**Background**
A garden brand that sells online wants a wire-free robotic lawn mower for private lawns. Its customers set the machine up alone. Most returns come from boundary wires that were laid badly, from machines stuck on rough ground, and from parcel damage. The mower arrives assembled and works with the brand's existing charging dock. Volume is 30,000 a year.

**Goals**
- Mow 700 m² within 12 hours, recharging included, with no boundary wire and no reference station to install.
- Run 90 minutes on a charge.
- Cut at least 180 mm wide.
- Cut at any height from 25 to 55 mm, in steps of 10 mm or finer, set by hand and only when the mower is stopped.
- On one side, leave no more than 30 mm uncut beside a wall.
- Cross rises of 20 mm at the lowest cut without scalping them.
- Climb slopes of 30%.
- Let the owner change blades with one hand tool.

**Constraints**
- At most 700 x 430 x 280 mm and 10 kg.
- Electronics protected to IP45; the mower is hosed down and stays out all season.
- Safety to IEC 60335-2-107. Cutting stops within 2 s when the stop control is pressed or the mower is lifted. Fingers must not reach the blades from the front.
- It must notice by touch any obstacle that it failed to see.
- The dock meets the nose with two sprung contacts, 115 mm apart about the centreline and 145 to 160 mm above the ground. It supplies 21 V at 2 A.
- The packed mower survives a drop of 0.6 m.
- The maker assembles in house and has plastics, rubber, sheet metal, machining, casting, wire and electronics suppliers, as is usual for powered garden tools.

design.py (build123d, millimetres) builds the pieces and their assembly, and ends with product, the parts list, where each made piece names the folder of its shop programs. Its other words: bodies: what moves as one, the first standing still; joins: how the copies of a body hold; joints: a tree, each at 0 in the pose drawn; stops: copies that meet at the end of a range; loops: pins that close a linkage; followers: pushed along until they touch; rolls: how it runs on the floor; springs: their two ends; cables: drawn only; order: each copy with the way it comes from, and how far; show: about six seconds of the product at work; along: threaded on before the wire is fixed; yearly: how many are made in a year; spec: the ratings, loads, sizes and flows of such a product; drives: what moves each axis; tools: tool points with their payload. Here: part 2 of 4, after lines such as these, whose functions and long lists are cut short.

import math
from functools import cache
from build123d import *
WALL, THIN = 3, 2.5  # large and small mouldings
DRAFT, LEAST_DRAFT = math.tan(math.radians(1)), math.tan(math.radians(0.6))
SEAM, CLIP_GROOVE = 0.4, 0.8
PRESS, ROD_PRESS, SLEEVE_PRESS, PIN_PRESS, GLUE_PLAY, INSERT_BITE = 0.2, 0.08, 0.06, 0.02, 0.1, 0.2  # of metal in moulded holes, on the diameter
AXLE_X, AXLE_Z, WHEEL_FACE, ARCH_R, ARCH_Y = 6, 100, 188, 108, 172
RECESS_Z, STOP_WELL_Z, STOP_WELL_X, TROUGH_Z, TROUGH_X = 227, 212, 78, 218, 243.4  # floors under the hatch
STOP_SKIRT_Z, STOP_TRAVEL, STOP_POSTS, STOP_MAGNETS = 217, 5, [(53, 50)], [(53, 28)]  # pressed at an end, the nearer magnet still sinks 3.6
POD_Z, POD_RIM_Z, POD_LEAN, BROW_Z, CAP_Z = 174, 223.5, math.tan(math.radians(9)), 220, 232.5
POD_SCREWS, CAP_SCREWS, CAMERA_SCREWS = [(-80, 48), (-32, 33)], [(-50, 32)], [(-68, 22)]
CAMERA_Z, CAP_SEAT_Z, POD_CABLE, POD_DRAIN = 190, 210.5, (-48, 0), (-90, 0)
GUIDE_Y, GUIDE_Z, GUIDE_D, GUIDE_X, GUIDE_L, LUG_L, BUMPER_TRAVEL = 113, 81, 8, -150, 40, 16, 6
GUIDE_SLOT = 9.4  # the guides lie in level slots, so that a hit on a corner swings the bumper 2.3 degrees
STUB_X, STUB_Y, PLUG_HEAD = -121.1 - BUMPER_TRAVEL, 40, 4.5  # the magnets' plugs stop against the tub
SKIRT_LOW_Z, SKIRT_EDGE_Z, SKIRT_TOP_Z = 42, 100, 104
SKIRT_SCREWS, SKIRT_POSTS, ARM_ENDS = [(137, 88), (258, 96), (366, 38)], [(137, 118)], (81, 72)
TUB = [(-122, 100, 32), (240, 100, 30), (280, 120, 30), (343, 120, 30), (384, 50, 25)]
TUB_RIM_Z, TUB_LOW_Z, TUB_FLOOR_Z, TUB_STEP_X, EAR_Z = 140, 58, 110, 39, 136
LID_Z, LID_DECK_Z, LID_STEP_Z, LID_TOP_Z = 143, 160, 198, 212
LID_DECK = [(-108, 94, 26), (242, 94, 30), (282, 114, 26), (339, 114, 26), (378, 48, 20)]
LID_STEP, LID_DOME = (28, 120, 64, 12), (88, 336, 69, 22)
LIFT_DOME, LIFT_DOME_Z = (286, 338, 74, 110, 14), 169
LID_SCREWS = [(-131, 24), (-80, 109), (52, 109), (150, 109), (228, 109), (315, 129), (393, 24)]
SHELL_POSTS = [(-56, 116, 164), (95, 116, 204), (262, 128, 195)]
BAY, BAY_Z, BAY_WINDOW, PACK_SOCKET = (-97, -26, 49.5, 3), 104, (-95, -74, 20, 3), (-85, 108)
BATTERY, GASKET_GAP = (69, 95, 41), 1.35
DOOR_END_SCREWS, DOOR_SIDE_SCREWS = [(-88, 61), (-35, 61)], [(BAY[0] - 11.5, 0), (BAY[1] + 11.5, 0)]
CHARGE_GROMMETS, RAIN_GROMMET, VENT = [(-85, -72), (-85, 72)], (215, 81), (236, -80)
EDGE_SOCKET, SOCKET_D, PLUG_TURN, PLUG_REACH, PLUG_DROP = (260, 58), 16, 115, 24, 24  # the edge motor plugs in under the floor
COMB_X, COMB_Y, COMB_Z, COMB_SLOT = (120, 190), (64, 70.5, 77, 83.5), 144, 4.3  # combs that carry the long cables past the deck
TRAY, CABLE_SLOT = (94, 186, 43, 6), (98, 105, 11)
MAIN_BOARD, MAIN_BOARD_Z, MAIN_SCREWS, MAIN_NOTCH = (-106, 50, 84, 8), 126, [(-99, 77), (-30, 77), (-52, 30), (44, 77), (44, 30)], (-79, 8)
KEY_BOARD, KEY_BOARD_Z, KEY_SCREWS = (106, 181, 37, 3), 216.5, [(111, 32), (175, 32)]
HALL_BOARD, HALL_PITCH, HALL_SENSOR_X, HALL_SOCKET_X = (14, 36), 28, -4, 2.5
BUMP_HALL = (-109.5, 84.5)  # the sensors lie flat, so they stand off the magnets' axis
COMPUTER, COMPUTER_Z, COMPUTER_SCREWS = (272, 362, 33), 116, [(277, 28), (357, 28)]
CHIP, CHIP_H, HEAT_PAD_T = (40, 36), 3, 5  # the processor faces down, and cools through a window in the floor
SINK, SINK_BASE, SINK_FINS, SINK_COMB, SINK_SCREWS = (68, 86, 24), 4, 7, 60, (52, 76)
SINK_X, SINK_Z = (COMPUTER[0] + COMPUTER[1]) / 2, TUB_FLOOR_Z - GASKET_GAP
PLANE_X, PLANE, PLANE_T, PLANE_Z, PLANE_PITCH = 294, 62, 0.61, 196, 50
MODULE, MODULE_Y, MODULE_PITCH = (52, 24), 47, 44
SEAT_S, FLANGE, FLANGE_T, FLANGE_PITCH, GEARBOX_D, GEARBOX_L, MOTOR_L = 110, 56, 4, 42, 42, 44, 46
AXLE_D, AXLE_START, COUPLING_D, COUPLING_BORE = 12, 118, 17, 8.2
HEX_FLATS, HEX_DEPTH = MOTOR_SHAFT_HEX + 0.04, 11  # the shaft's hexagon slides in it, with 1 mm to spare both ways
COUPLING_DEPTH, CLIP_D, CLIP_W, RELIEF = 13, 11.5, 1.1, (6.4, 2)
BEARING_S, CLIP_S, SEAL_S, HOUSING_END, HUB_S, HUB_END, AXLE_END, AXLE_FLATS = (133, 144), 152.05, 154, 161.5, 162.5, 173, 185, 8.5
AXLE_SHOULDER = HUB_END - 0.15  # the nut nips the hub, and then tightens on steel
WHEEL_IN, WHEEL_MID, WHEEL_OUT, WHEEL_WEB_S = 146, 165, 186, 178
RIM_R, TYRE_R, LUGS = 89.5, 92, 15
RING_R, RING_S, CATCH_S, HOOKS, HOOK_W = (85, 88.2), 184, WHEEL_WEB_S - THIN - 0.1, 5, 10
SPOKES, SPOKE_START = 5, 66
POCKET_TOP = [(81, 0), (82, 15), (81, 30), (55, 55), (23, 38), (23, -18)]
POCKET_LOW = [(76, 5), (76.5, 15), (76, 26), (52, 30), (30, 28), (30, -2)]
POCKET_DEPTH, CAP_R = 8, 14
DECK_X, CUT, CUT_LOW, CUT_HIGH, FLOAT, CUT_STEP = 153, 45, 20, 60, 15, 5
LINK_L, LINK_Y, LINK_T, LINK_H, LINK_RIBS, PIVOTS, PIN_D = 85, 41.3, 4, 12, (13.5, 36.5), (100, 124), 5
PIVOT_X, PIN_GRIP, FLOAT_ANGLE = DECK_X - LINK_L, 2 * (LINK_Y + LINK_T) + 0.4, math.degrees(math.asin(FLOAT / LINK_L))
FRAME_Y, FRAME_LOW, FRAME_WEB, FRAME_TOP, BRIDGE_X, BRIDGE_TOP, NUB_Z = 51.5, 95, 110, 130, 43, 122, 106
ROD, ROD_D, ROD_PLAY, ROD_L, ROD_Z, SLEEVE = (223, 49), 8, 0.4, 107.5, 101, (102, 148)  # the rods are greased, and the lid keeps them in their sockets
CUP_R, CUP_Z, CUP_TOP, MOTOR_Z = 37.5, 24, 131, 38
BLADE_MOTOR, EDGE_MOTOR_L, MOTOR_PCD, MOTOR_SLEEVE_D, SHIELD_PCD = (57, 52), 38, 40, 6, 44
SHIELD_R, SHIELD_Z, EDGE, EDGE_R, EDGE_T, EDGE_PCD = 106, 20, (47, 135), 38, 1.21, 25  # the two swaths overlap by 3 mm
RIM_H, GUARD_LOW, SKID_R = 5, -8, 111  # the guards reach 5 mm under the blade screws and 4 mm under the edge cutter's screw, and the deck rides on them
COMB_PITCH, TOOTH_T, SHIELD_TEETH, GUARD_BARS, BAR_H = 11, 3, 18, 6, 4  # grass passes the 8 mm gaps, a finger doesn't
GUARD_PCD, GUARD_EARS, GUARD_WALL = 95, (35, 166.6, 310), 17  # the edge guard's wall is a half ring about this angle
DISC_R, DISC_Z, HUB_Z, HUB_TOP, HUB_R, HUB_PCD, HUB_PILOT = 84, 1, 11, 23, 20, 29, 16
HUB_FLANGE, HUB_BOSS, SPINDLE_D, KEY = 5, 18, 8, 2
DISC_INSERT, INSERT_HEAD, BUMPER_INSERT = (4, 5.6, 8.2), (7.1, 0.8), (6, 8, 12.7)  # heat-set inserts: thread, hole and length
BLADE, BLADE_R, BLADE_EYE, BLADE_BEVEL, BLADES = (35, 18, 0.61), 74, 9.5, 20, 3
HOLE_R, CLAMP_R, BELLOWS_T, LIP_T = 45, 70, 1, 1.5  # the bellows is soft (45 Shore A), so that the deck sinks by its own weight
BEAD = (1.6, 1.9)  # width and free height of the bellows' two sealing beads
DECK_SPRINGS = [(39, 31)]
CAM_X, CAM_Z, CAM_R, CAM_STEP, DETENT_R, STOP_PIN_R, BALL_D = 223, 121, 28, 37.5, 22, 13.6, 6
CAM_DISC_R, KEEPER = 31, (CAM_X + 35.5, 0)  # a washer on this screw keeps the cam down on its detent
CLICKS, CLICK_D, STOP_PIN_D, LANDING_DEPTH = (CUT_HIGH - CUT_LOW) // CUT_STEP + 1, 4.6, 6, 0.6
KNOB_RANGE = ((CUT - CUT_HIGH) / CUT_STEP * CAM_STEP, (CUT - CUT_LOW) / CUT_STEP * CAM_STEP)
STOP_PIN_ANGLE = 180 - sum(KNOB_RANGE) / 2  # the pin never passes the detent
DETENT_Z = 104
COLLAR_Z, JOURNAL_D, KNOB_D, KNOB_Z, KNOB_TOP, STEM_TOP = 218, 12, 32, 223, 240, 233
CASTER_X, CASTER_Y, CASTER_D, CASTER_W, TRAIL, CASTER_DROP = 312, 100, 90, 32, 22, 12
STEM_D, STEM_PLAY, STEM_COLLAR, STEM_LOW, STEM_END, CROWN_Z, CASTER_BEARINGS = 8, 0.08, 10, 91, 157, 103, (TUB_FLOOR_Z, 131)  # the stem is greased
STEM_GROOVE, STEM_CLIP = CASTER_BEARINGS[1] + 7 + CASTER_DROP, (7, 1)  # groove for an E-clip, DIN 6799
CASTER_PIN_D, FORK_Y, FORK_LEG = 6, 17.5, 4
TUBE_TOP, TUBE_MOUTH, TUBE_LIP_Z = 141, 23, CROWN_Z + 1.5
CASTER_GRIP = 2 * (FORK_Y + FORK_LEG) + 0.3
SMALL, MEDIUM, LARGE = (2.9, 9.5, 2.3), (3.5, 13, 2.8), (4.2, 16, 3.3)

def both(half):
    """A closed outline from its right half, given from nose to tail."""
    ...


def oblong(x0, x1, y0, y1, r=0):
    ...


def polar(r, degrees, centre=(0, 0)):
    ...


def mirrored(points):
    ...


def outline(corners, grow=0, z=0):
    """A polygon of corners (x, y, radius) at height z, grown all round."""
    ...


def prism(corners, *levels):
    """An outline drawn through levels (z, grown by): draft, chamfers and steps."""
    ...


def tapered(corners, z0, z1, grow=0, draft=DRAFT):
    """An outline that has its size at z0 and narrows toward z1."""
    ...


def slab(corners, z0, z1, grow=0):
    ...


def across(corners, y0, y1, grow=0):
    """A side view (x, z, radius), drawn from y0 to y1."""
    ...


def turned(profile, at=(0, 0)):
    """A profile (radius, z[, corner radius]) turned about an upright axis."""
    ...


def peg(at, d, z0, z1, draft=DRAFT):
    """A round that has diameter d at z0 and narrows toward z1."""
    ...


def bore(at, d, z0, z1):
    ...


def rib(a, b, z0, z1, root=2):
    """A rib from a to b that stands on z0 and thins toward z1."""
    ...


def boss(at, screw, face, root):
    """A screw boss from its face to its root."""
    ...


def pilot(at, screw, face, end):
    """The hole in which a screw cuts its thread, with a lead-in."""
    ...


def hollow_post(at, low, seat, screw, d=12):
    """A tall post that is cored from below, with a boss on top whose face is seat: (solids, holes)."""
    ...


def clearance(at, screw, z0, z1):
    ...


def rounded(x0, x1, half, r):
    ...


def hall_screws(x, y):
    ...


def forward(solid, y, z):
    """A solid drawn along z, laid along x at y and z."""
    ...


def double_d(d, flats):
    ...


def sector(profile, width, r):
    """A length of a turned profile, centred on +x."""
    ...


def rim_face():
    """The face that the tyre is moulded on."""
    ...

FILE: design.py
@cache
def make_wheel():
    web, band = WHEEL_WEB_S, RIM_R - 2.2
    with BuildPart() as wheel:
        add(turned([(0, HUB_S), (9.6, HUB_S), (10, HUB_END - 3), (27, HUB_END - 3), (31, HUB_END - 4), (76, HUB_END - 4), (81, web - THIN), (band - 0.8, web - THIN), (band - 0.3, WHEEL_IN + 1), *rim_face(), (band + 0.1, RING_S - 1), (band, web), (80, web), (75, HUB_END - 1), (31, HUB_END - 1), (27, HUB_END), (0, HUB_END)]))
        add(turned([(20, HUB_END - 2), (20.5, HOUSING_END - 8), (22.3, HOUSING_END - 8), (22.8, HUB_END - 2)]))  # labyrinth over the axle housing
        with PolarLocations(0, 2 * HOOKS, 180 / HOOKS / 2):
            add(rib((21.5, 0), (band + 0.3, 0), web - 2, WHEEL_IN + 8, 2.4) & turned([(0, WHEEL_IN), (95, WHEEL_IN), (95, web - 2), (80.6, web - 2), (75.6, HUB_END - 2.5), (0, HUB_END - 2.5)]))
            add(rib((9, 0), (21.5, 0), HUB_END - 2, HUB_S + 0.5, 2))
        with PolarLocations(0, HOOKS):
            add(sector([(RING_R[0] - 0.2, WHEEL_IN), (band + 0.25, WHEEL_IN), (band - 0.1, web + 1), (RING_R[0] - 0.2, web + 1)], HOOK_W + 0.6, RING_R[0]), mode=Mode.SUBTRACT)
        with BuildSketch(Plane.XY.offset(HUB_S - 1)):
            add(double_d(AXLE_D + 0.1, AXLE_FLATS + 0.1))
        extrude(amount=20, mode=Mode.SUBTRACT)
    return wheel.part


def lug(low, high):
    """A tread lug from low to high along the axle."""
    root, tip = TYRE_R - 1.2, math.sqrt(AXLE_Z**2 - 2**2)
    return Plane.YZ * Solid.make_loft([outline(oblong(-4.6, 4.6, low, high, 2), 0, root), outline(oblong(-2, 2, low + 1.5, high - 0.8, 0.8), 0, tip)], ruled=True)


@cache
def make_tyre():
    with BuildPart() as tyre:
        add(turned([(RIM_R - 0.4, WHEEL_IN), (TYRE_R - 0.4, WHEEL_IN, 1), (TYRE_R + 0.3, WHEEL_MID), (TYRE_R - 0.3, WHEEL_OUT + 1, 1.5), (RING_R[1] + 0.4, WHEEL_OUT + 1), (RING_R[1] + 0.3, RING_S - 1), *rim_face()[::-1]]))
        with PolarLocations(0, LUGS, 6):
            add(lug(WHEEL_MID - 3, WHEEL_OUT))
        with PolarLocations(0, LUGS, 6 + 180 / LUGS):
            add(lug(WHEEL_IN + 1.2, WHEEL_OUT - 5))
    return tyre.part


def pocket(depth):
    """One of the cover's twisted pockets, grown by depth."""
    top, low = ([polar(r, a) for r, a in points] for points in (POCKET_TOP, POCKET_LOW))
    return Solid.make_loft([outline(low, 0.55 * depth, WHEEL_FACE - POCKET_DEPTH - depth), outline(top, 0.55 * depth, WHEEL_FACE + 0.2 - 0.6 * depth)], ruled=True)


@cache
def make_wheel_cover():
    face, edge, wall = WHEEL_FACE, RING_R[0] - 0.3, 2
    with BuildPart() as cover:
        add(turned([(0, face - wall), (edge - wall, face - wall), (edge - wall + 0.1, WHEEL_WEB_S), (edge + 2.2, WHEEL_WEB_S), (edge + 2.1, RING_S), (edge, RING_S), (edge - 0.1, face - 0.6), (edge - 0.7, face), (0, face)]))
        with PolarLocations(0, SPOKES, SPOKE_START):
            add(pocket(wall))
            add(pocket(0), mode=Mode.SUBTRACT)
            add(Rot(Z=15) * prism(oblong(32, 74, -2, 2), (face - POCKET_DEPTH - 0.5, 0.8), (face - POCKET_DEPTH + 1.5, -0.5)))
        add(turned([(0, face - 1), (CAP_R + 3, face - 1), (CAP_R, face + 1.6), (CAP_R - 1.5, face + 1.6), (CAP_R - 2, face + 1), (0, face + 1)]))
        with PolarLocations(0, HOOKS):
            add(sector([(edge - 0.3, WHEEL_WEB_S - 1), (edge + 4, WHEEL_WEB_S - 1), (edge + 4, face + 1), (edge - 0.45, face + 1)], HOOK_W + 0.6, RING_R[0]), mode=Mode.SUBTRACT)
    return cover.part


@cache
def make_cover_ring():
    (inner, outer), catch = RING_R, CATCH_S
    with BuildPart() as ring:
        add(turned([(inner, RING_S), (outer, RING_S), (outer - 0.1, WHEEL_FACE + 0.2, 1), (inner + 0.2, WHEEL_FACE + 0.2, 1)]))
        with PolarLocations(0, HOOKS):
            hook = [(inner + 0.5, RING_S + 0.5), (inner, RING_S), (inner - 0.1, catch), (inner - 0.7, catch), (inner - 0.7, catch - 0.5), (inner + 0.5, catch - 3), (inner + 1.2, catch - 3), (inner + 1.4, RING_S + 0.5)]
            add(sector(hook, HOOK_W + 2, inner) & tapered(rounded(inner - 3, outer, HOOK_W / 2, 0), RING_S + 1, catch - 4))
    return ring.part


# ---------------------------------------------------------------- chassis
def sideways(solid, side):
    """A solid drawn along z, laid along the drive axle on one side."""
    return Pos(AXLE_X, 0, AXLE_Z) * Rot(X=-90 * side) * solid


def flange_screws():
    return [(a * FLANGE_PITCH / 2, b * FLANGE_PITCH / 2) for a in (-1, 1) for b in (-1, 1)]


def clamp_screws():
    return [polar(CLAMP_R, a, (DECK_X, 0)) for a in range(30, 360, 60)]


def door_screws():
    return mirrored(DOOR_END_SCREWS) + DOOR_SIDE_SCREWS


def sink_screws():
    return [(SINK_X + a * SINK_SCREWS[0] / 2, b * SINK_SCREWS[1] / 2) for a in (-1, 1) for b in (-1, 1)]


def sink_window():
    return rounded(-CHIP[0] / 2 - 2, CHIP[0] / 2 + 2, CHIP[1] / 2 + 2, 2)


def bump_hall_screws():
    return [at for side in (-1, 1) for at in hall_screws(BUMP_HALL[0], side * STUB_Y)]


def tub_body(depth):
    """The tub less depth: deep under battery and motors, shallow over the cutter and the casters."""
    low, floor, step = TUB_LOW_Z + depth, TUB_FLOOR_Z + depth, TUB_STEP_X - depth
    levels = [(low, -depth - (EAR_Z - low) * DRAFT), (EAR_Z, -depth), (TUB_RIM_Z + depth, -depth + (0.1 if depth else -0.1))]
    return prism(both(TUB), *levels) - across([(step - 1, low - 5), (400, low - 5), (400, floor), (step, floor, 6 + depth)], -130, 130)


def ear(at, radius):
    """A tab from a point outside the tub to its wall, as an outline."""
    x, y = at
    if abs(y) < 50:
        return oblong(*sorted((x + math.copysign(radius, x), x - math.copysign(10.5, x))), y - radius, y + radius, radius - 0.5)
    return oblong(x - radius, x + radius, *sorted((y + math.copysign(radius, y), y - math.copysign(10.5, y))), radius - 0.5)


@cache
def make_tub():
    floor, low, ear_low = TUB_FLOOR_Z + WALL, TUB_LOW_Z + WALL, EAR_Z - WALL
    solids, holes = [], []

    def screwed(points, screw, face, root, depth=None):
        for at in points:
            solids.append(boss(at, screw, face, root))
            holes.append(pilot(at, screw, face, face + math.copysign(depth or screw[1], root - face)))

    def screwed_in_floor(points, screw, face):
        """The boss goes on under the floor, and stays shut."""
        screwed(points, screw, face, floor - 1)
        solids.extend(peg(at, 2 * screw[0] + 0.4, floor - 1, face - screw[1] - 2) for at in points)

    def screwed_from_below(points, screw, face, wall_z, depth):
        for at in points:
            solids.append(peg(at, 2 * screw[0] + 1, wall_z + 1, face + depth + 2))
            if face < wall_z:
                solids.append(boss(at, screw, face, wall_z + 1))
            holes.append(pilot(at, screw, face, face + depth))

    with BuildPart() as outside:
        for at in mirrored(LID_SCREWS):  # ears for the lid
            add([slab(ear(at, 5), ear_low, EAR_Z), boss(at, MEDIUM, LID_Z, EAR_Z - 1)])
            add(pilot(at, MEDIUM, LID_Z, ear_low - 1), mode=Mode.SUBTRACT)
        for x, y, top in mirrored(SHELL_POSTS):  # hollow posts for the shell
            side = math.copysign(1, y)
            add(slab(oblong(x - 11, x + 11, *sorted((y + side * 10, side * 90)), 8), ear_low, EAR_Z))
            add([rib((x + dx, side * 90), (x + dx, y + side * 4), EAR_Z - 1, TUB_FLOOR_Z + 4, 2.4) & Plane.YZ * slab([(side * 90, 100), (y + side * 8, ear_low + 1), (y + side * 8, EAR_Z), (side * 90, EAR_Z)], x - 20, x + 20) for dx in (-8.5, 8.5)])
            add(peg((x, y), 15, top, EAR_Z - 1, -DRAFT))
            add([peg((x, y), 10, top - WALL, ear_low - 1, -DRAFT), clearance((x, y), LARGE, top - 4, top + 1)], mode=Mode.SUBTRACT)
        for x, y in mirrored(SKIRT_POSTS):  # outriggers for the skirt's front arms
            add([boss((x, y), LARGE, SKIRT_TOP_Z, EAR_Z), rib((x, math.copysign(90, y)), (x, y), EAR_Z, TUB_FLOOR_Z + 1, 2.8)])
            add([pilot((x, y), LARGE, SKIRT_TOP_Z, SKIRT_TOP_Z + 15), peg((x, y), 5.2, EAR_Z + 1, SKIRT_TOP_Z + 14.5)], mode=Mode.SUBTRACT)
        for side in (-1, 1):
            with BuildPart(mode=Mode.PRIVATE) as seat:  # seat of a drive unit
                add(peg((0, 0), GEARBOX_D + 8.4, SEAT_S, 90, -DRAFT))
                add([boss(at, LARGE, SEAT_S, 90) for at in flange_screws()])
                add([rib((x * 0.8, y * 0.8), (x, y), 90, SEAT_S - 1, 2.8) for x, y in flange_screws()])
                add([pilot(at, LARGE, SEAT_S, SEAT_S - 11.7) for at in flange_screws()], mode=Mode.SUBTRACT)
            add(sideways(seat.part, side))
            back = GUIDE_X + GUIDE_L
            with BuildPart(mode=Mode.PRIVATE) as lug:  # guide of the bumper
                with BuildSketch(Plane.XY.offset(back)):
                    SlotOverall(GUIDE_SLOT + 6.25, GUIDE_D + 6.5)
                extrude(amount=-LUG_L, taper=1)
                add([tapered(oblong(*sorted((0, -side * 36)), -1.8, 1.8), back, back - LUG_L + 1), tapered(oblong(*sorted((0, -side * 28)), -7, 7), back, back - WALL)])
                with BuildSketch(Plane.XY.offset(back)):
                    SlotOverall(GUIDE_SLOT, GUIDE_D + 0.25)
                extrude(amount=-LUG_L, mode=Mode.SUBTRACT)
            add(forward(lug.part, side * GUIDE_Y, GUIDE_Z))
    screwed(mirrored(MAIN_SCREWS[2:3]), SMALL, MAIN_BOARD_Z, BAY_Z + 1, 20)
    screwed(mirrored(MAIN_SCREWS[3:]), SMALL, MAIN_BOARD_Z, floor - 1, 14)
    screwed(bump_hall_screws(), SMALL, BUMP_HALL[1], low - 1, 18)
    screwed_in_floor(mirrored(COMPUTER_SCREWS), SMALL, COMPUTER_Z)
    screwed_in_floor([KEEPER], MEDIUM, CAM_Z + WALL + 0.2)
    screwed_from_below(sink_screws(), MEDIUM, SINK_Z, TUB_FLOOR_Z, 10)
    screwed_from_below(door_screws(), MEDIUM, TUB_LOW_Z, TUB_LOW_Z, 10)
    screwed_from_below(mirrored(SKIRT_SCREWS), LARGE, SKIRT_TOP_Z, TUB_FLOOR_Z, 14.5)
    screwed_from_below(clamp_screws(), MEDIUM, TUB_FLOOR_Z, TUB_FLOOR_Z, 9.5)
    for at in mirrored(MAIN_SCREWS[:2]):
        post, cores = hollow_post(at, TUB_LOW_Z, MAIN_BOARD_Z, SMALL)
        solids, holes = solids + post, holes + cores
    for side in (-1, 1):
        at, (lower, upper), seat = (CASTER_X, side * CASTER_Y), CASTER_BEARINGS, 11 - PRESS / 2  # caster tubes, with seats for 608 bearings
        solids += [peg(at, 27.4, TUBE_TOP, floor - 1, -LEAST_DRAFT), peg(at, 27.4, floor - 1, TUBE_LIP_Z), *(rib(polar(12, a, at), polar(reach, a, at), floor - 1, upper, 2.4) for a, reach in ((0, 26), (180, 26), (-90 * side, 26)))]
        holes.append(turned([(0, TUBE_LIP_Z - 1), (11.6, TUBE_LIP_Z - 1), (11.5, lower), (seat, lower + 0.5), (seat, lower + 7), (10, lower + 7), (9.85, upper), (seat, upper), (seat, upper + 6.5), (TUBE_MOUTH / 2, upper + 7), (TUBE_MOUTH / 2 + 0.03, TUBE_TOP), (0, TUBE_TOP)], at))
        at = (ROD[0], side * ROD[1])  # sockets of the carrier's rods
        solids += [peg(at, ROD_D + 7, ROD_Z - THIN, floor - 1, -DRAFT), peg(at, ROD_D + 7.4, floor - 1, CUT_LOW + SLEEVE[0] - 0.5), rib((at[0] - 20, at[1]), (at[0] + 20, at[1]), floor - 1, CUT_LOW + SLEEVE[0] - 1.5, 2.4)]
        holes.append(turned([(0, ROD_Z), ((ROD_D - ROD_PRESS) / 2, ROD_Z), ((ROD_D - ROD_PRESS) / 2, CUT_LOW + SLEEVE[0] - 1), (ROD_D / 2 + 1, CUT_LOW + SLEEVE[0]), (0, CUT_LOW + SLEEVE[0])], at))
        holes.append(sideways(turned([(0, 90), (GEARBOX_D / 2 + 0.1, 90), (GEARBOX_D / 2 + 0.3, SEAT_S - 3.2), (GEARBOX_D / 2 + 2, SEAT_S - 3.2), (GEARBOX_D / 2 + 2, SEAT_S + 1), (0, SEAT_S + 1)]), side))
    solids.append(tapered(rounded(*BAY), TUB_LOW_Z + 1, BAY_Z + WALL, WALL))  # battery bay, open below
    holes += [tapered(rounded(*BAY), TUB_LOW_Z - 1, BAY_Z), slab(rounded(*BAY_WINDOW), BAY_Z - 1, BAY_Z + 4)]
    solids.append(turned([(0, floor - 1), (10.3, floor - 1), (10, CAM_Z - 0.2), (7.4, CAM_Z - 0.2), (7.3, CAM_Z + 8), (6.6, CAM_Z + 9), (0, CAM_Z + 9)], (CAM_X, 0)))  # the cam's spigot
    holes.append(turned([(0, TUB_FLOOR_Z - 1), (7.5, TUB_FLOOR_Z - 1), (7.2, CAM_Z - 3), (4.8, CAM_Z - 3), (4.6, CAM_Z + 6.5), (0, CAM_Z + 6.5)], (CAM_X, 0)))
    flank = STOP_PIN_ANGLE + KNOB_RANGE[0] - math.degrees(math.asin((STOP_PIN_D / 2 + 1) / STOP_PIN_R))  # the block that ends the cam's turn both ways
    corners = [polar(r, way * flank, (CAM_X, 0)) for r, way in ((9, -1), (DETENT_R - 3.5, -1), (DETENT_R - 3.5, 1), (9, 1))]
    solids.append(tapered(corners, floor - 1, CAM_Z - 1, 1.15, LEAST_DRAFT))
    holes.append(tapered(corners, TUB_FLOOR_Z - 1, CAM_Z - 1 - THIN, -0.8, LEAST_DRAFT))
    detent = polar(DETENT_R, 0, (CAM_X, 0))
    solids += [peg(detent, BALL_D + 4.4, CAM_Z - 0.5, floor - 1, -LEAST_DRAFT), peg(detent, BALL_D + 4.4, DETENT_Z - THIN, floor - 1, -LEAST_DRAFT)]
    holes.append(peg(detent, BALL_D + 0.2, DETENT_Z, CAM_Z, -LEAST_DRAFT))
    holes += [bore((DECK_X, 0), 2 * HOLE_R, TUB_FLOOR_Z - 1, floor + 1), bore(EDGE_SOCKET, SOCKET_D + 0.2, TUB_FLOOR_Z - 1, floor + 1), bore(VENT, 12, TUB_FLOOR_Z - 1, floor + 1)]
    holes.append(Pos(SINK_X, 0) * slab(sink_window(), TUB_FLOOR_Z - 1, floor + 1))
    with BuildPart() as ribs:
        for side in (-1, 1):
            add([rib((52, side * 78), (222, side * 78), floor - 1, floor + 9, 2.2), rib((272, side * SINK_SCREWS[1] / 2), (384, side * SINK_SCREWS[1] / 2), floor - 1, floor + 7, 2.2), rib((-25, side * 30), (38, side * 30), low - 1, low + 9, 2.2)])
        add(tub_body(WALL / 2), mode=Mode.INTERSECT)
    for x in COMB_X:
        for side in (-1, 1):
            solids.append(rib((x, side * (COMB_Y[0] - 4.6)), (x, side * (COMB_Y[-1] + 4.6)), floor - 1, COMB_Z + 6, 2.4))
            holes += [tapered(oblong(x - 2, x + 2, side * y - COMB_SLOT / 2, side * y + COMB_SLOT / 2), COMB_Z - COMB_SLOT / 2, COMB_Z + 7, draft=-LEAST_DRAFT) for y in COMB_Y]
    with BuildPart() as tub:
        add(tub_body(0))
        add(outside.part)
        add(tub_body(WALL), mode=Mode.SUBTRACT)
        add([*solids, *ribs.part.solids()])
        add(holes, mode=Mode.SUBTRACT)
    return tub.part


def lid_body(depth):
    """The lid less depth: a deck, a step under the stop button, and domes over the cutter and the casters' stems."""
    lean = 3 * DRAFT
    tiers = [(both(LID_DECK), LID_Z - depth, LID_DECK_Z), (rounded(*LID_STEP), LID_DECK_Z - 8, LID_STEP_Z), (rounded(*LID_DOME), LID_DECK_Z - 9, LID_TOP_Z)]
    tiers += [([(x, side * y, r) for x, y, r in oblong(*LIFT_DOME)], LID_DECK_Z - 8, LIFT_DOME_Z) for side in (-1, 1)]
    with BuildPart() as body:
        for corners, low, top in tiers:
            edge = -depth - (top - low) * lean
            add(prism(corners, (low, -depth), (top - 2.5 - 0.4 * depth, edge), (top - depth, edge - 2.5 + 0.6 * depth)))
    return body.part


def lid_hall_places():
    """Hall boards hang under the lid: over the casters' stems, and under the stop button's magnets."""
    lift = [Pos(CASTER_X, side * (CASTER_Y - 7), LIFT_DOME_Z - 4) * Rot(Z=-90 * side) for side in (-1, 1)]
    stop = [Pos(x + HALL_SENSOR_X, y, LID_STEP_Z - 4) * Rot(Z=180) for x, y in mirrored(STOP_MAGNETS)]
    return [place * Rot(X=180) for place in lift + stop]


def plane_screws():
    return [(PLANE_X + a * PLANE_PITCH / 2, b * PLANE_PITCH / 2) for a in (-1, 1) for b in (-1, 1)]


def module_screws():
    return mirrored([(PLANE_X - 4 + a * MODULE_PITCH / 2, MODULE_Y) for a in (-1, 1)])


@cache
def make_lid():
    top, ceiling, panel = LID_Z + WALL, LID_TOP_Z - WALL, RECESS_Z - THIN
    with BuildPart() as lid:
        add(prism(both(TUB), (EAR_Z + 1, 2.9), (LID_Z, 3), (top, 2.95)))
        add(prism(both(TUB), (EAR_Z, -5.9), (LID_Z, -6.05)), mode=Mode.SUBTRACT)
        add(prism(both(TUB), (EAR_Z, 0.9), (LID_Z, 0.8)) - prism(both(TUB), (EAR_Z - 1, -3.9), (LID_Z + 1, -3.75)), mode=Mode.SUBTRACT)  # channel for the seal
        add([slab(ear(at, 5), LID_Z, top) for at in mirrored(LID_SCREWS)])
        add(lid_body(0) - slab(both(TUB), 100, LID_Z + 1, 5))
        add(lid_body(WALL), mode=Mode.SUBTRACT)
        standing = [(mirrored(POD_SCREWS), MEDIUM, POD_Z, LID_DECK_Z, 13), (mirrored(KEY_SCREWS), SMALL, KEY_BOARD_Z, LID_TOP_Z, 10)]
        hanging = [(plane_screws(), SMALL, PLANE_Z, ceiling + 2, 13), (module_screws(), SMALL, PLANE_Z, ceiling + 2, 13)]
        add([boss(at, SMALL, ceiling - 1.5, ceiling + 1) for at in mirrored(KEY_SCREWS)])
        for points, screw, face, root, depth in standing + hanging:
            add([boss(at, screw, face, root - 1) for at in points])
            add([pilot(at, screw, face, face + math.copysign(depth, root - face)) for at in points], mode=Mode.SUBTRACT)
        for place in lid_hall_places():
            seats, z = [tuple((place * Pos(*at)).position)[:2] for at in hall_screws(0, 0)], place.position.Z
            add([boss(at, SMALL, z, z + 2) for at in seats] + [peg(at, 6.2, z + 3, z + 10.5) for at in seats])
            add([pilot(at, SMALL, z, z + 8.7) for at in seats], mode=Mode.SUBTRACT)
        add(peg(POD_CABLE, 22.4, LID_DECK_Z - 1, POD_Z))  # duct to the pod, shut by the grommet of the camera's lead
        add([peg(POD_CABLE, 17, LID_DECK_Z - 4, POD_Z - WALL), bore(POD_CABLE, 12, POD_Z - WALL - 1, POD_Z + 1)], mode=Mode.SUBTRACT)
        add(tapered(rounded(*TRAY), LID_TOP_Z - 1, panel - 2) - tapered(rounded(*TRAY), LID_TOP_Z - 2, panel, -2.6, -DRAFT))  # wall round the keypad board
        add(peg((CAM_X, 0), JOURNAL_D + 8, LID_TOP_Z - 1, COLLAR_Z))  # bearing of the cam
        add([bore((CAM_X, 0), JOURNAL_D + 0.25, ceiling - 1, COLLAR_Z), bore((CAM_X, 0), JOURNAL_D + 3.3, COLLAR_Z - 2.7, COLLAR_Z + 1)], mode=Mode.SUBTRACT)
        add(peg((CAM_X, 0), JOURNAL_D + 4.8, ceiling - 1, ceiling + 1.5, 1), mode=Mode.SUBTRACT)  # lead-in
        add([clearance(at, MEDIUM, LID_Z - 1, top + 1) for at in mirrored(LID_SCREWS)] + [bore(at, 12, LID_DECK_Z - 4, LID_DECK_Z + 1) for at in [*CHARGE_GROMMETS, RAIN_GROMMET]], mode=Mode.SUBTRACT)
        add(slab(rounded(*CABLE_SLOT, 1), ceiling - 1, LID_TOP_Z + 1), mode=Mode.SUBTRACT)
    return lid.part


@cache
def make_lid_seal():
    """A 4.5 mm sponge cord in the lid's channel, drawn at its free height."""
    low, high = TUB_RIM_Z - 0.75, LID_Z + 0.75
    with BuildPart() as seal:
        add(prism(both(TUB), (low, -0.7), (low + 1.4, 0.5), (high - 1.4, 0.5), (high, -0.7)))
        add(prism(both(TUB), (low - 0.35, -2), (low + 1.4, -3.5), (high - 1.4, -3.5), (high + 0.35, -2)), mode=Mode.SUBTRACT)
    return seal.part


@cache
def make_tray_gasket():
    with BuildPart() as gasket:
        add(slab(rounded(*TRAY), 0, 3, 1))
        add(slab(rounded(*TRAY), 0, 3, -3.6), mode=Mode.SUBTRACT)
    return gasket.part


@cache
def make_door():
    face = TUB_LOW_Z - GASKET_GAP
    with BuildPart() as door:
        add(slab(rounded(*BAY), face - WALL, face, 7))
        add([slab(oblong(x - 6, x + 6, *sorted((y * 0.7, y + math.copysign(6, y))), 5), face - WALL, face) for x, y in mirrored(DOOR_END_SCREWS)])
        add(slab(oblong(DOOR_SIDE_SCREWS[0][0] - 6, DOOR_SIDE_SCREWS[1][0] + 6, -6, 6, 5), face - WALL, face))
        add([peg(at, 8, face - 1, TUB_LOW_Z) for at in door_screws()])
        add(tapered(rounded(*BAY), face - 1, TUB_LOW_Z + 1, -0.3) - tapered(rounded(*BAY), face - 2, TUB_LOW_Z + 2, -2.3, -DRAFT))  # spigot that locates door and gasket
        add([rib((BAY[0] + 2, y), (BAY[1] - 2, y), face - 1, TUB_LOW_Z + 2, 2) for y in (-40, -20, 0, 20, 40)])
        add([clearance(at, MEDIUM, face - 4, TUB_LOW_Z + 1) for at in door_screws()], mode=Mode.SUBTRACT)
    return door.part


@cache
def make_door_gasket():
    with BuildPart() as gasket:
        add(slab(rounded(*BAY), 0, 2, 6.5))
        add(slab(rounded(*BAY), 0, 2, -0.3), mode=Mode.SUBTRACT)
    return gasket.part


@cache
def make_sink_gasket():
    with BuildPart() as gasket:
        add(slab(sink_window(), 0, 2, 8))
        add(slab(sink_window(), 0, 2, 0.5), mode=Mode.SUBTRACT)
    return gasket.part


@cache
def make_battery_pad():
    with BuildPart() as pad:
        with BuildSketch():
            RectangleRounded(40, 86, 4)
        extrude(amount=4)
    return pad.part


# ---------------------------------------------------------------- drive unit
@cache
def make_axle_housing():
    face, (inner, outer) = SEAT_S + FLANGE_T, BEARING_S
    with BuildPart() as housing:
        add(tapered(rounded(-FLANGE / 2, FLANGE / 2, FLANGE / 2, 7), face, face + FLANGE_T))
        add(peg((0, 0), 36, face + 1, HOUSING_END, LEAST_DRAFT))
        with PolarLocations(0, 4):
            add(rib((16, 0), (FLANGE / 2 - 1, 0), face + 1, outer + 6, 2.8) & turned([(0, face), (FLANGE / 2, face), (FLANGE / 2 - 1.5, face + FLANGE_T + 1), (17, outer + 4), (0, outer + 4)]))
        add(turned([(0, face - 1), (14.9, face - 1), (14.9, face), (14.45, face + 0.5), (14.1, inner + 8), (12.9, inner + 8), (13, outer), (14.1, outer), (14.27, SEAL_S), (14.9, SEAL_S), (15.02, HOUSING_END - 0.5), (15.5, HOUSING_END), (0, HOUSING_END)]), mode=Mode.SUBTRACT)
        with PolarLocations(0, 6):  # ribs without draft grip the two 6001 bearings
            add([sector([(14 - PRESS / 2, seat), (15, seat), (15, seat + way * 9), (14.3, seat + way * 9), (14 - PRESS / 2, seat + way * 8)], 1.2, 14) for seat, way in ((inner + 8, -1), (outer, 1))])
        add(turned(oblong(18, 20.7, face - 1, face + 1.55)), mode=Mode.SUBTRACT)  # groove for a 36 x 2 O-ring
        add([clearance(at, LARGE, face - 1, face + 5) for at in flange_screws()], mode=Mode.SUBTRACT)
    return housing.part


def axle_outline():
    """From the M8 end over the bearing seat to the coupling."""
    r, big, seat, shoulder = AXLE_D / 2, COUPLING_D / 2, BEARING_S[0], AXLE_SHOULDER
    return [(3.2, AXLE_END), (4, AXLE_END - 0.8), (4, shoulder), (r - 0.8, shoulder), (r, shoulder - 0.8), (r, seat), (big - 0.5, seat), (big, seat - 0.5), (big, AXLE_START + 0.5)]


@cache
def make_axle():
    with BuildPart() as axle:
        add(turned([(0, AXLE_END), *axle_outline(), (COUPLING_D / 2 - 0.5, AXLE_START), (0, AXLE_START)]))
        add([turned(oblong(CLIP_D / 2, AXLE_D, CLIP_S, CLIP_S + CLIP_W)), turned(oblong(RELIEF[0] / 2, AXLE_D, AXLE_SHOULDER, AXLE_SHOULDER + RELIEF[1]))], mode=Mode.SUBTRACT)
        with Locations(*[(side * (AXLE_FLATS / 2 + 2), 0, HUB_S + 10) for side in (-1, 1)]):  # flats that drive the wheel
            Box(4, 20, 20, mode=Mode.SUBTRACT)
        add([bore((0, 0), COUPLING_BORE, AXLE_START - 1, AXLE_START + COUPLING_DEPTH), peg((0, 0), COUPLING_BORE + 3.4, AXLE_START - 1, AXLE_START + 1, 1)], mode=Mode.SUBTRACT)
        with BuildSketch(Plane.XY.offset(AXLE_START)):
            RegularPolygon(HEX_FLATS / 2, 6, major_radius=False)
        extrude(amount=HEX_DEPTH, mode=Mode.SUBTRACT)
    return axle.part


# ---------------------------------------------------------------- casters
def lengthways(half):
    """A front view from its right half (y, z), drawn along the fork."""
    return Plane.YZ * slab([*half, *((-y, z) for y, z in half[::-1])], -20, 50)


def fork_gap():
    return lengthways([(FORK_Y + 0.1, CASTER_D / 2 - 11), (FORK_Y - 0.6, CROWN_Z - 6), (FORK_Y - 2.5, CROWN_Z - 4)])


@cache
def make_caster_fork():
    hub, y, leg = CASTER_D / 2, FORK_Y, FORK_LEG
    side_view = [(-14.7, CROWN_Z), (-15, CROWN_Z - 16, 8), (TRAIL - 7, hub - 9, 9), (TRAIL + 12, hub - 9, 9), (24, CROWN_Z - 8, 10), (17, CROWN_Z)]
    with BuildPart() as fork:
        add(across(side_view, -30, 30))
        add(lengthways([(y + leg - 0.15, hub - 10), (y + leg, hub), (y + leg - 0.6, CROWN_Z - 4), (y + leg - 4, CROWN_Z + 1)]), mode=Mode.INTERSECT)
        add(fork_gap(), mode=Mode.SUBTRACT)
        add(turned([(0, CROWN_Z - 2), (7.5, CROWN_Z - 2), (7.3, STEM_LOW - THIN, 4), (0, STEM_LOW - THIN)]))  # rounded, to clear the wheel
        add(rib((0, -y), (0, y), CROWN_Z - 3.9, STEM_LOW, 2.6))
        add(make_caster_stem(), mode=Mode.SUBTRACT)
        add(Pos(TRAIL, 0, hub) * Rot(X=90) * bore((0, 0), CASTER_PIN_D + 0.1, -30, 30), mode=Mode.SUBTRACT)
    return fork.part


def stem_outline(stock=0):
    """The caster's stem and collar; stock is left on the journal, which slides in the bearings."""
    r, collar, journal = STEM_D / 2, CASTER_BEARINGS[0], (STEM_D - STEM_PLAY) / 2 + stock
    return [(0, STEM_LOW), (r - 0.5, STEM_LOW), (r, STEM_LOW + 0.5), (r, CROWN_Z), (STEM_COLLAR / 2, CROWN_Z), (STEM_COLLAR / 2, collar), (journal, collar), (journal, STEM_END - 0.5), (journal - 0.5, STEM_END), (0, STEM_END)]


@cache
def make_caster_stem():
    with BuildPart() as stem:
        add(turned(stem_outline()))
        add(turned(oblong(STEM_CLIP[0] / 2, STEM_D, STEM_GROOVE, STEM_GROOVE + STEM_CLIP[1])), mode=Mode.SUBTRACT)
    return stem.part


@cache
def make_caster_cap():
    """Shuts the caster's tube, so that no water passes the sliding stem. The lid keeps it in."""
    r, low, rim, top = TUBE_MOUTH / 2 + 0.12, TUBE_TOP - 2.6, LID_Z - 0.2, STEM_END + 3.6
    outside = [(r - 0.5, low), (r, low + 0.6), (r, TUBE_TOP), (r + 1.4, TUBE_TOP), (r + 1.4, rim), (9.2, rim), (9, STEM_GROOVE + 2.5), (6, STEM_GROOVE + 5.5), (5.8, top + 1, 1), (0, top + 1)]
    with BuildPart() as cap:
        add(turned([*outside, (0, top), (4.7, top), (4.9, STEM_GROOVE + 5), (7.8, STEM_GROOVE + 2), (8, rim - 1.2), (r - 1.6, rim - 1.4), (r - 1.5, low)]))
    return cap.part


@cache
def make_caster_wheel():
    r, half, hub, hole = CASTER_D / 2, CASTER_W / 2, FORK_Y - 0.4, CASTER_PIN_D / 2 + 0.1
    side = [(hole + 0.5, hub), (6.3, hub), (6.6, 1.6), (r - 4.2, 1.6, 1), (r - 3.9, half), (r - 2.2, half), (r - 0.8, half - 4, 8)]
    with BuildPart() as wheel:
        add(turned([(hole, 0), (hole + 0.18, hub - 0.4), *side, (r, 0, 60), *[(p[0], -p[1], *p[2:]) for p in side[::-1]], (hole + 0.18, 0.4 - hub)]))
        with PolarLocations(0, 6):
            add([rib((5.5, 0), (r - 2.5, 0), 0, way * (half - 6), 2) for way in (-1, 1)])
    return wheel.part


def pin_outline(d, grip):
    """A pin with its head under z = 0."""
    return [(0, -0.32 * d), (0.8 * d - 0.4, -0.32 * d), (0.8 * d, 0.4 - 0.32 * d), (0.8 * d, 0), (d / 2, 0), (d / 2, grip + 2.5), (d / 2 - 0.5, grip + 3), (0, grip + 3)]


def headed_pin(d, grip, groove):
    """The pin with a groove for an E-clip at its grip."""
    with BuildPart() as pin:
        add(turned(pin_outline(d, grip)))
        add(turned(oblong(groove / 2, d, grip, grip + CLIP_GROOVE)), mode=Mode.SUBTRACT)
    return pin.part

@cache
def make_caster_pin():
    return headed_pin(CASTER_PIN_D, CASTER_GRIP, CASTER_PIN_D - 1)


@cache
def make_link_pin():
    return headed_pin(PIN_D, PIN_GRIP, PIN_D - 1)


# ---------------------------------------------------------------- cutting deck
def motor_screws():
    return [polar(MOTOR_PCD / 2, a) for a in (0, 90, 180, 270)]


def shield_screws():
    return [polar(SHIELD_PCD / 2, a) for a in (45, 135, 225, 315)]


def edge_screws():
    return [polar(EDGE_PCD / 2, a, EDGE) for a in (30, 150, 270)]


def hub_screws():
    return [polar(HUB_PCD / 2, a) for a in (60, 180, 300)]


def blade_pivots():
    return [polar(BLADE_R, 360 * k / BLADES) for k in range(BLADES)]


def cup_body(depth):
    return peg((0, 0), 2 * (CUP_R - depth), CUP_Z + depth, CUP_TOP + depth, -DRAFT)


def cup_notch():
    """The notch for the motor's cable."""
    return tapered(oblong(-45, -30, -7, 7), CUP_TOP + 1, FRAME_WEB - 2, draft=3 * DRAFT)


@cache
def make_motor_cup():
    floor = CUP_Z + THIN
    with BuildPart() as cup:
        add(cup_body(0))
        add(tapered(oblong(-6, 6, -LINK_Y + 0.3, LINK_Y - 0.3), CUP_TOP, PIVOTS[0] - 7, draft=LEAST_DRAFT))  # pads for the links
        add(slab(both([(15, 36, 0), (DECK_SPRINGS[0][0] + 7.5, DECK_SPRINGS[0][1] + 7, 6)]), CUP_TOP - WALL, CUP_TOP))  # flange that the springs lift
        add([rib((30, y), (BRIDGE_X + 2, y), CUP_TOP - 1, BRIDGE_TOP, 2.6) for y in (-12, 12)] + [peg(at, 8.3, CUP_TOP - 1, CUP_TOP - 7) for at in mirrored(DECK_SPRINGS)])
        add([peg(at, 4.3, CUP_TOP + 1, CUP_TOP - 5) for at in mirrored(DECK_SPRINGS)], mode=Mode.SUBTRACT)
        add(cup_body(THIN), mode=Mode.SUBTRACT)
        add(peg((0, 0), 26.6, MOTOR_Z, floor - 1, -DRAFT))
        add([peg(at, 12, MOTOR_Z, floor - 1, -DRAFT) for at in motor_screws()] + [boss(at, MEDIUM, MOTOR_Z - 0.5, floor - 1) for at in shield_screws()])
        with PolarLocations(0, 4):
            add(rib((12, 0), (16, 0), floor - 1, MOTOR_Z - 0.5, 6.4))
        add([peg(at, 8.4, MOTOR_Z - WALL, CUP_Z - 1, -DRAFT) for at in motor_screws()] + [bore(at, MOTOR_SLEEVE_D - SLEEVE_PRESS, CUP_Z, MOTOR_Z + 1) for at in motor_screws()], mode=Mode.SUBTRACT)
        add([pilot(at, MEDIUM, CUP_Z, MOTOR_Z - 2.5) for at in shield_screws()], mode=Mode.SUBTRACT)
        add(turned([(0, CUP_Z - 1), (9, CUP_Z - 1), (9, floor), (10.9, floor), (11.02, MOTOR_Z - 0.5), (11.5, MOTOR_Z), (0, MOTOR_Z + 1)]), mode=Mode.SUBTRACT)  # seat of the 10 x 22 x 7 seal and the motor's pilot
        add([Pos(0, 0, z) * Rot(X=90) * bore((0, 0), PIN_D + 0.1, -50, 50) for z in PIVOTS], mode=Mode.SUBTRACT)
        add(cup_notch(), mode=Mode.SUBTRACT)
    return cup.part


@cache
def make_link():
    half = LINK_H / 2
    with BuildPart() as link:
        for side in (-1, 1):
            arm = oblong(-10, LINK_L + 10, *sorted((side * LINK_Y, side * (LINK_Y + LINK_T))))
            add(prism(arm, (-half, -0.1), (0, 0), (half, -0.1)) & across(oblong(-half, LINK_L + half, -half + 0.01, half - 0.01, half - 0.1), -50, 50))
        add(slab(rounded(12, 38, LINK_Y + 1, 0), -1.5, 1.5))
        add([bore((x - PIVOT_X, y), 11, -2, 2) for x, y in clamp_screws()[2:4]], mode=Mode.SUBTRACT)  # room for two bosses of the tub
        add([rib((x, -LINK_Y - 1), (x, LINK_Y + 1), 0, half - 0.5, 2.2) for x in LINK_RIBS])
        with BuildSketch(Plane.XZ):
            with Locations((0, 0), (LINK_L, 0)):
                Circle(PIN_D / 2 + 0.1)
        extrude(amount=50, both=True, mode=Mode.SUBTRACT)
    return link.part


def frame_wall(corners, low, high):
    """A wall of the carrier, drafted both ways from its web."""
    return prism(corners, (low, (low - FRAME_WEB) * LEAST_DRAFT), (FRAME_WEB, 0), (high, (FRAME_WEB - high) * LEAST_DRAFT))


@cache
def make_carrier():
    """The frame that the cam lifts. It carries the links in front, and the deck rests on its bridge."""
    front, rod_x, lug_y, (spring_x, spring_y) = -LINK_L - 11, ROD[0] - DECK_X, LINK_Y - 2.3, DECK_SPRINGS[0]
    stop = PIVOTS[0] + Vector(LINK_RIBS[1] + 1, LINK_H / 2 - 0.5).rotate(Axis.Z, FLOAT_ANGLE).Y
    with BuildPart() as carrier:
        add(frame_wall(rounded(front - 1.6, front + 1.6, FRAME_Y, 0), FRAME_LOW, FRAME_TOP))
        add(tapered(rounded(front - 3, front + 3, 5, 0), FRAME_WEB, FRAME_TOP + 1, draft=-3 * DRAFT), mode=Mode.SUBTRACT)  # notch for the motor's cable
        add(tapered(rounded(BRIDGE_X - 2, BRIDGE_X + 2, 21, 0), FRAME_WEB, BRIDGE_TOP))
        add(Plane.YZ * slab([(-2.4, FRAME_WEB + 1), (-2, NUB_Z, 1.8), (2, NUB_Z, 1.8), (2.4, FRAME_WEB + 1)], BRIDGE_X - 1.5, BRIDGE_X + 1.9))  # rides on the cam
        for side in (-1, 1):
            add(frame_wall(oblong(front - 1.8, rod_x, side * FRAME_Y - 1.6, side * FRAME_Y + 1.6), FRAME_LOW, FRAME_TOP) - across(oblong(BRIDGE_X + 4, rod_x + 9, 80, SLEEVE[0]), -70, 70))
            add([frame_wall(oblong(front, 7 - LINK_L, side * lug_y - 2.1, side * lug_y + 2.1), FRAME_LOW - 1, FRAME_TOP + 0.5)])
            add(tapered(oblong(-LINK_L, LINK_RIBS[1] + 2 - LINK_L, side * lug_y - 1.8, side * lug_y + 1.8), stop, PIVOTS[1] - 4))  # ends the float
            add(slab([(spring_x - 7.5, side * (spring_y - 3), 2), (BRIDGE_X - 1, side * 17), (BRIDGE_X + 1.5, side * 17), (rod_x - 14, side * 30), (rod_x, side * (ROD[1] - 5)), (rod_x, side * FRAME_Y), (spring_x - 7.5, side * FRAME_Y)], FRAME_WEB, FRAME_WEB + WALL))
            add([rib((BRIDGE_X, side * 19.5), (rod_x - 2, side * (ROD[1] - 5)), FRAME_WEB + 1, BRIDGE_TOP - 1, 2.8), peg((spring_x, side * spring_y), 8.3, FRAME_WEB + 1, FRAME_WEB + 7)])
            add([peg((rod_x, side * ROD[1]), ROD_D + 7, FRAME_WEB, z, LEAST_DRAFT) for z in SLEEVE])
            add([bore((rod_x, side * ROD[1]), ROD_D + ROD_PLAY, SLEEVE[0] - 1, SLEEVE[1] + 1), peg((spring_x, side * spring_y), 4.3, FRAME_WEB - 1, FRAME_WEB + 5)], mode=Mode.SUBTRACT)
            for x in (-LINK_L, 0):  # notches for the pins
                add([tapered(oblong(x - 5, x + 5, side * FRAME_Y - 3, side * FRAME_Y + 3), z + way * 4.8, z - way * 8, draft=-3 * DRAFT) for z, way in zip(PIVOTS, (1, -1))], mode=Mode.SUBTRACT)
        add([Pos(-LINK_L, 0, z) * Rot(X=90) * bore((0, 0), PIN_D + 0.1, -45, 45) for z in PIVOTS], mode=Mode.SUBTRACT)
    return carrier.part


@cache
def make_cam():
    """Its helical edge lifts the carrier by one step of the cut for each click. At a click the edge is level, so the deck's weight can't turn it."""
    pitch, first, turn, shoulder = CUT_STEP / CAM_STEP * 360, 180 - KNOB_RANGE[1] - 10, KNOB_RANGE[1] - KNOB_RANGE[0] + 20, LID_TOP_Z - WALL - 0.3
    start = CUT_LOW + NUB_Z - 10 / 360 * pitch + LANDING_DEPTH
    with BuildPart() as ramp:
        with BuildLine() as path:
            Helix(pitch, pitch * turn / 360, CAM_R - 2, center=(0, 0, start))
        with BuildSketch(Plane.XZ):
            Polygon((CAM_R - 3.2, start), (CAM_R - 3.7, start - 46), (CAM_R - 0.3, start - 46), (CAM_R - 0.8, start), align=None)
        sweep(path=path.line, is_frenet=True)
        split(bisect_by=Plane.XY.offset(CAM_Z + 1))
        add(Rot(Z=turn) * tapered(oblong(CAM_R - 8, CAM_R + 4, -1, 3), start + pitch, CAM_Z), mode=Mode.SUBTRACT)
        landing = Plane.YZ * slab([(-7, 0), (2, 0), (9, 4), (9, 9), (-7, 9)], CAM_R - 8, CAM_R + 4)
        add([Pos(0, 0, CUT_LOW + NUB_Z + k * CUT_STEP) * Rot(Z=10 + k * CAM_STEP) * landing for k in range(CLICKS)], mode=Mode.SUBTRACT)
    with BuildPart() as cam:
        add(bore((0, 0), 2 * CAM_DISC_R, CAM_Z, CAM_Z + WALL))
        add(Rot(Z=first) * ramp.part)
        add(turned([(0, CAM_Z + 1), (10, CAM_Z + 1), (9.05, shoulder), (JOURNAL_D / 2 + 0.05, shoulder), (JOURNAL_D / 2 - 0.06, COLLAR_Z + 0.4), (JOURNAL_D / 2 - 0.66, COLLAR_Z + 1), (0, COLLAR_Z + 1)]))
        with BuildSketch(Plane.XY.offset(COLLAR_Z)):
            add(double_d(10, 8))
        extrude(amount=STEM_TOP - COLLAR_Z, taper=0.6)
        add(peg(polar(STOP_PIN_R, STOP_PIN_ANGLE), STOP_PIN_D, CAM_Z + 1, CAM_Z - 5))
        add([turned([(0, CAM_Z - 1), (7.55, CAM_Z - 1), (6.6, shoulder - THIN), (3.5, shoulder - THIN), (3.3, COLLAR_Z - 1.5), (0, COLLAR_Z - 1.5)]), pilot((0, 0), MEDIUM, STEM_TOP, COLLAR_Z + 1)], mode=Mode.SUBTRACT)
        with BuildSketch(Plane.XY.offset(CAM_Z)):  # one hole for each click
            with PolarLocations(DETENT_R, CLICKS, -KNOB_RANGE[1], CLICKS * CAM_STEP):
                Circle(CLICK_D / 2)
        extrude(amount=WALL + 0.001, mode=Mode.SUBTRACT)
    return cam.part


@cache
def make_knob():
    r, seat = KNOB_D / 2 - 2, STEM_TOP + THIN
    with BuildPart() as knob:
        add(turned([(0, KNOB_Z), (r, KNOB_Z), (r - 0.3, KNOB_TOP, 1.5), (0, KNOB_TOP)]))
        with PolarLocations(r - 0.8, 18):
            add(peg((0, 0), 3, KNOB_Z, KNOB_TOP - 2))
        add(tapered([(-r + 2, -2.2), (-r + 2, 2.2), (-r - 1.8, 0.4), (-r - 1.8, -0.4)], KNOB_Z, KNOB_TOP - 1))  # pointer
        add(peg((0, 0), 2 * r - 4.4, KNOB_Z - 1, KNOB_TOP - 2.2), mode=Mode.SUBTRACT)
        add(peg((0, 0), 14.6, COLLAR_Z + 1.2, KNOB_TOP - 1, -LEAST_DRAFT))
        with BuildSketch(Plane.XY.offset(COLLAR_Z)):
            add(double_d(10.15, 8.15))
        extrude(amount=STEM_TOP - COLLAR_Z, taper=0.6, mode=Mode.SUBTRACT)
        add([peg((0, 0), 8, seat, KNOB_TOP + 1, -DRAFT), clearance((0, 0), MEDIUM, STEM_TOP - 1, seat + 1)], mode=Mode.SUBTRACT)
    return knob.part


def bellows_line():
    """The middle of the bellows' wall, from the cup's floor up to the tub."""
    low, high = CUP_Z - LIP_T / 2, TUB_FLOOR_Z - CUT - LIP_T / 2
    folds = [(HOLE_R - 3 + 13 * (k % 2), low + (high - 3 - low) * k / 5) for k in range(6)]
    return [(SHIELD_PCD / 2 + 6, low), *folds, (folds[-1][0], high), (CLAMP_R - 5, high)]


@cache
def make_bellows():
    line, (width, height) = [Vector(*p) for p in bellows_line()], BEAD
    faces = []
    for side in (-1, 1):
        for k, p in enumerate(line):
            a, b = ((line[i + 1] - line[i]).normalized() for i in (max(k - 1, 0), min(k, len(line) - 2)))
            shift = Vector(-a.Y - b.Y, a.X + b.X) * (side * BELLOWS_T / 2 / (1 + a.dot(b)))
            faces.append((p.X + shift.X, p.Y + shift.Y))
    with BuildPart() as bellows:
        add(turned(faces[: len(line)] + faces[: len(line) - 1 : -1]))
        for r, z in ((line[0].X + 1.5, line[0].Y), (line[-1].X - 1.5, line[-1].Y)):
            add(turned(oblong(r - width / 2, r + width / 2, z - height / 2, z + height / 2, 0.4)))
    return bellows.part


@cache
def make_bellows_clamp():
    face = TUB_FLOOR_Z - LIP_T
    with BuildPart() as clamp:
        add(turned([(HOLE_R + 13.5, face), (HOLE_R + 13.5, face - WALL), (CLAMP_R + 5, face - WALL), (CLAMP_R + 5, TUB_FLOOR_Z), (CLAMP_R - 2.3, TUB_FLOOR_Z), (CLAMP_R - 2.3, face)], (DECK_X, 0)))
        add([clearance(at, MEDIUM, face - 4, TUB_FLOOR_Z + 1) for at in clamp_screws()], mode=Mode.SUBTRACT)
    return clamp.part


def shield_body(depth):
    """The shield less depth: a dome whose wall reaches under the blades, and a bowl over the edge cutter."""
    top, low, r = SHIELD_Z + THIN - depth, GUARD_LOW - depth, SHIELD_R - depth
    main = turned([(0, low), (r + (0.2 if depth else -0.2), low), (r, RIM_H), (r - 0.5, 12 - depth / 2, 5), (SHIELD_R - 16 - depth / 3, top, 10), (0, top)])
    return main + turned([(0, RIM_H - depth), (EDGE_R + 5 - depth, RIM_H - depth), (EDGE_R + 4.5 - depth, top, 8 - depth), (0, top)], EDGE)


def comb(count, x0, x1, parting):
    """Plates along the way of travel, drafted both ways from the parting."""
    levels = [(z, -abs(z - parting) * LEAST_DRAFT) for z in (GUARD_LOW - 1, parting, SHIELD_Z)]
    return [prism(oblong(x0, x1, y - TOOTH_T / 2, y + TOOTH_T / 2), *levels) for y in ((k - (count - 1) / 2) * COMB_PITCH for k in range(count))]


def guard_screws(centre=EDGE):
    return [polar(GUARD_PCD / 2, a, centre) for a in GUARD_EARS]


def driver_holes():
    """Through the shield, to the skirt's front screws."""
    return [peg((x - DECK_X, y), 9, SHIELD_Z - 8, CUP_Z + 1) for x, y in mirrored(SKIRT_SCREWS[:1])]


@cache
def make_shield():
    top, toward_edge = SHIELD_Z + THIN, Rot(Z=math.degrees(math.atan2(EDGE[1], EDGE[0])))
    skid = turned([(SHIELD_R - 6, GUARD_LOW), (SHIELD_R - 1, GUARD_LOW), (SKID_R - 0.1, GUARD_LOW + 6), (SKID_R, RIM_H), (SHIELD_R - 2, RIM_H + 8), (SHIELD_R - 6, RIM_H + 8)])
    with BuildPart() as shield:
        add(shield_body(0))
        add([slab(rounded(-SKID_R, 0, (SHIELD_TEETH - 1) * COMB_PITCH / 2, 0), GUARD_LOW - 1, RIM_H), peg(EDGE, 2 * EDGE_R + 26, GUARD_LOW - 1, RIM_H)], mode=Mode.SUBTRACT)
        add([skid & tooth for tooth in comb(SHIELD_TEETH, -SKID_R - 1, 0, RIM_H)])  # they let the grass in, and lift the deck over a rise
        add([toward_edge * rib((SHIELD_R - 26, y), (SHIELD_R + 16, y), RIM_H + 3, top - 0.3, 2.2) for y in (-17, 0, 17)])  # carry the bowl
        for at, turn in zip(guard_screws(), GUARD_EARS):
            add([peg(at, 10, RIM_H, RIM_H + 11), rib(polar(EDGE_R, turn, EDGE), at, RIM_H, RIM_H + 10)])
            add(bore(at, DISC_INSERT[1], RIM_H - 1, RIM_H + DISC_INSERT[2] + 0.5), mode=Mode.SUBTRACT)  # for an insert
        add(shield_body(THIN), mode=Mode.SUBTRACT)
        add(toward_edge * tapered(rounded(SHIELD_R - 9, SHIELD_R + 4, 14, 0), 0, 10), mode=Mode.SUBTRACT)  # joins the two cutters' rooms
        add(driver_holes(), mode=Mode.SUBTRACT)
        add(peg((0, 0), SHIELD_PCD + 10, top - 1, CUP_Z))
        add([bore((0, 0), 24, SHIELD_Z - 1, CUP_Z + 1), bore(EDGE, 14, SHIELD_Z - 1, CUP_Z)], mode=Mode.SUBTRACT)
        add([clearance(at, MEDIUM, SHIELD_Z - 1, CUP_Z + 1) for at in shield_screws()] + [bore(at, 4.3, SHIELD_Z - 1, CUP_Z) for at in edge_screws()], mode=Mode.SUBTRACT)
        with PolarLocations(0, 12, 15):
            add(rib((34, 0), (SHIELD_R - 20, 0), SHIELD_Z + 1, SHIELD_Z - 4, 1.8))
    return shield.part


def guard_room():
    """What the edge cutter turns in, over the guard's bars."""
    return peg((0, 0), 2 * EDGE_R + 5, RIM_H + 1, GUARD_LOW + BAR_H)


@cache
def make_edge_guard():
    """A cage under the edge cutter: a wall outboard and behind, bars underneath, and skids in front."""
    r, band = EDGE_R + 5, RIM_H - WALL
    bars = turned([(0, GUARD_LOW), (r - 1, GUARD_LOW), (r + 6, GUARD_LOW + 7), (r + 6.05, band), (0, band)]) & slab(rounded(-60, 0, 60, 0), GUARD_LOW, band)
    bars += peg((0, 0), 2 * r - 2, band, GUARD_LOW)
    wall = turned([(r - THIN, GUARD_LOW), (r - 0.15, GUARD_LOW), (r, band), (r - WALL - 0.3, band)])
    with BuildPart() as guard:
        add(peg((0, 0), 2 * r, band, RIM_H))
        add([Rot(Z=turn) * tapered(oblong(EDGE_R - 2, GUARD_PCD / 2 + 4.5, -4.5, 4.5, 4), band, RIM_H) for turn in GUARD_EARS])
        add([bars & bar for bar in comb(GUARD_BARS, -60, 60, band)])
        add(wall & Rot(Z=GUARD_WALL) * tapered(rounded(0, 60, 60, 0), band, GUARD_LOW))
        add([guard_room(), *(bore(at, 4.3, band, RIM_H + 1) for at in guard_screws((0, 0)))], mode=Mode.SUBTRACT)
    return guard.part


@cache
def make_disc():
    seat, (_, hole, length), (head, head_h) = HUB_Z - WALL, DISC_INSERT, INSERT_HEAD
    with BuildPart() as disc:
        add(turned([(HUB_PILOT / 2 + 0.05, seat), (26, seat, 10), (58, DISC_Z, 10), (DISC_R, DISC_Z), (DISC_R - 0.1, DISC_Z + 5), (DISC_R - 2, DISC_Z + 5), (DISC_R - 2.1, DISC_Z + WALL), (58.3, DISC_Z + WALL, 10), (26.3, HUB_Z, 10), (HUB_PILOT / 2 + 0.05, HUB_Z)]))
        add([peg(at, 12, DISC_Z + 1, DISC_Z + length) for at in blade_pivots()])
        add([bore(at, d, DISC_Z, DISC_Z + depth) for at in blade_pivots() for d, depth in ((hole, length), (head + 0.1, head_h))], mode=Mode.SUBTRACT)  # the screws' shoulders bear on the inserts' heads
        with BuildSketch(Plane.XY.offset(DISC_Z)):
            with Locations(*hub_screws()):
                Circle(2.1)
        extrude(amount=HUB_Z, mode=Mode.SUBTRACT)
    return disc.part


@cache
def make_hub():
    low, flange = HUB_Z - WALL, HUB_Z + HUB_FLANGE
    with BuildPart() as hub:
        add(turned([(SPINDLE_D / 2, low), (HUB_PILOT / 2 - 0.5, low), (HUB_PILOT / 2, low + 0.5), (HUB_PILOT / 2, HUB_Z), (HUB_R, HUB_Z), (HUB_R, flange), (HUB_BOSS / 2, flange), (HUB_BOSS / 2, HUB_TOP - 0.5), (HUB_BOSS / 2 - 0.5, HUB_TOP), (SPINDLE_D / 2, HUB_TOP)]))
        with BuildSketch(Plane.XY.offset(low)):
            with Locations((SPINDLE_D / 2, 0)):  # keyway for a 2 x 2 key, DIN 6885
                Rectangle(KEY, KEY)
            with Locations(*hub_screws()):
                Circle(2)
        extrude(amount=HUB_TOP, mode=Mode.SUBTRACT)
    return hub.part


@cache
def make_blade():
    length, width, t = BLADE
    bevel = t / math.tan(math.radians(BLADE_BEVEL))
    with BuildPart() as blade:
        with BuildSketch():
            with Locations((length / 2 - BLADE_EYE, 0)):
                RectangleRounded(length, width, 1)
            Circle(3.1, mode=Mode.SUBTRACT)
        extrude(amount=t)
        add(Plane.YZ * slab([(-width / 2, 0), (width / 2, 0), (width / 2 - 2 * bevel, 2 * t), (2 * bevel - width / 2, 2 * t)], -20, 40), mode=Mode.INTERSECT)
    return blade.part
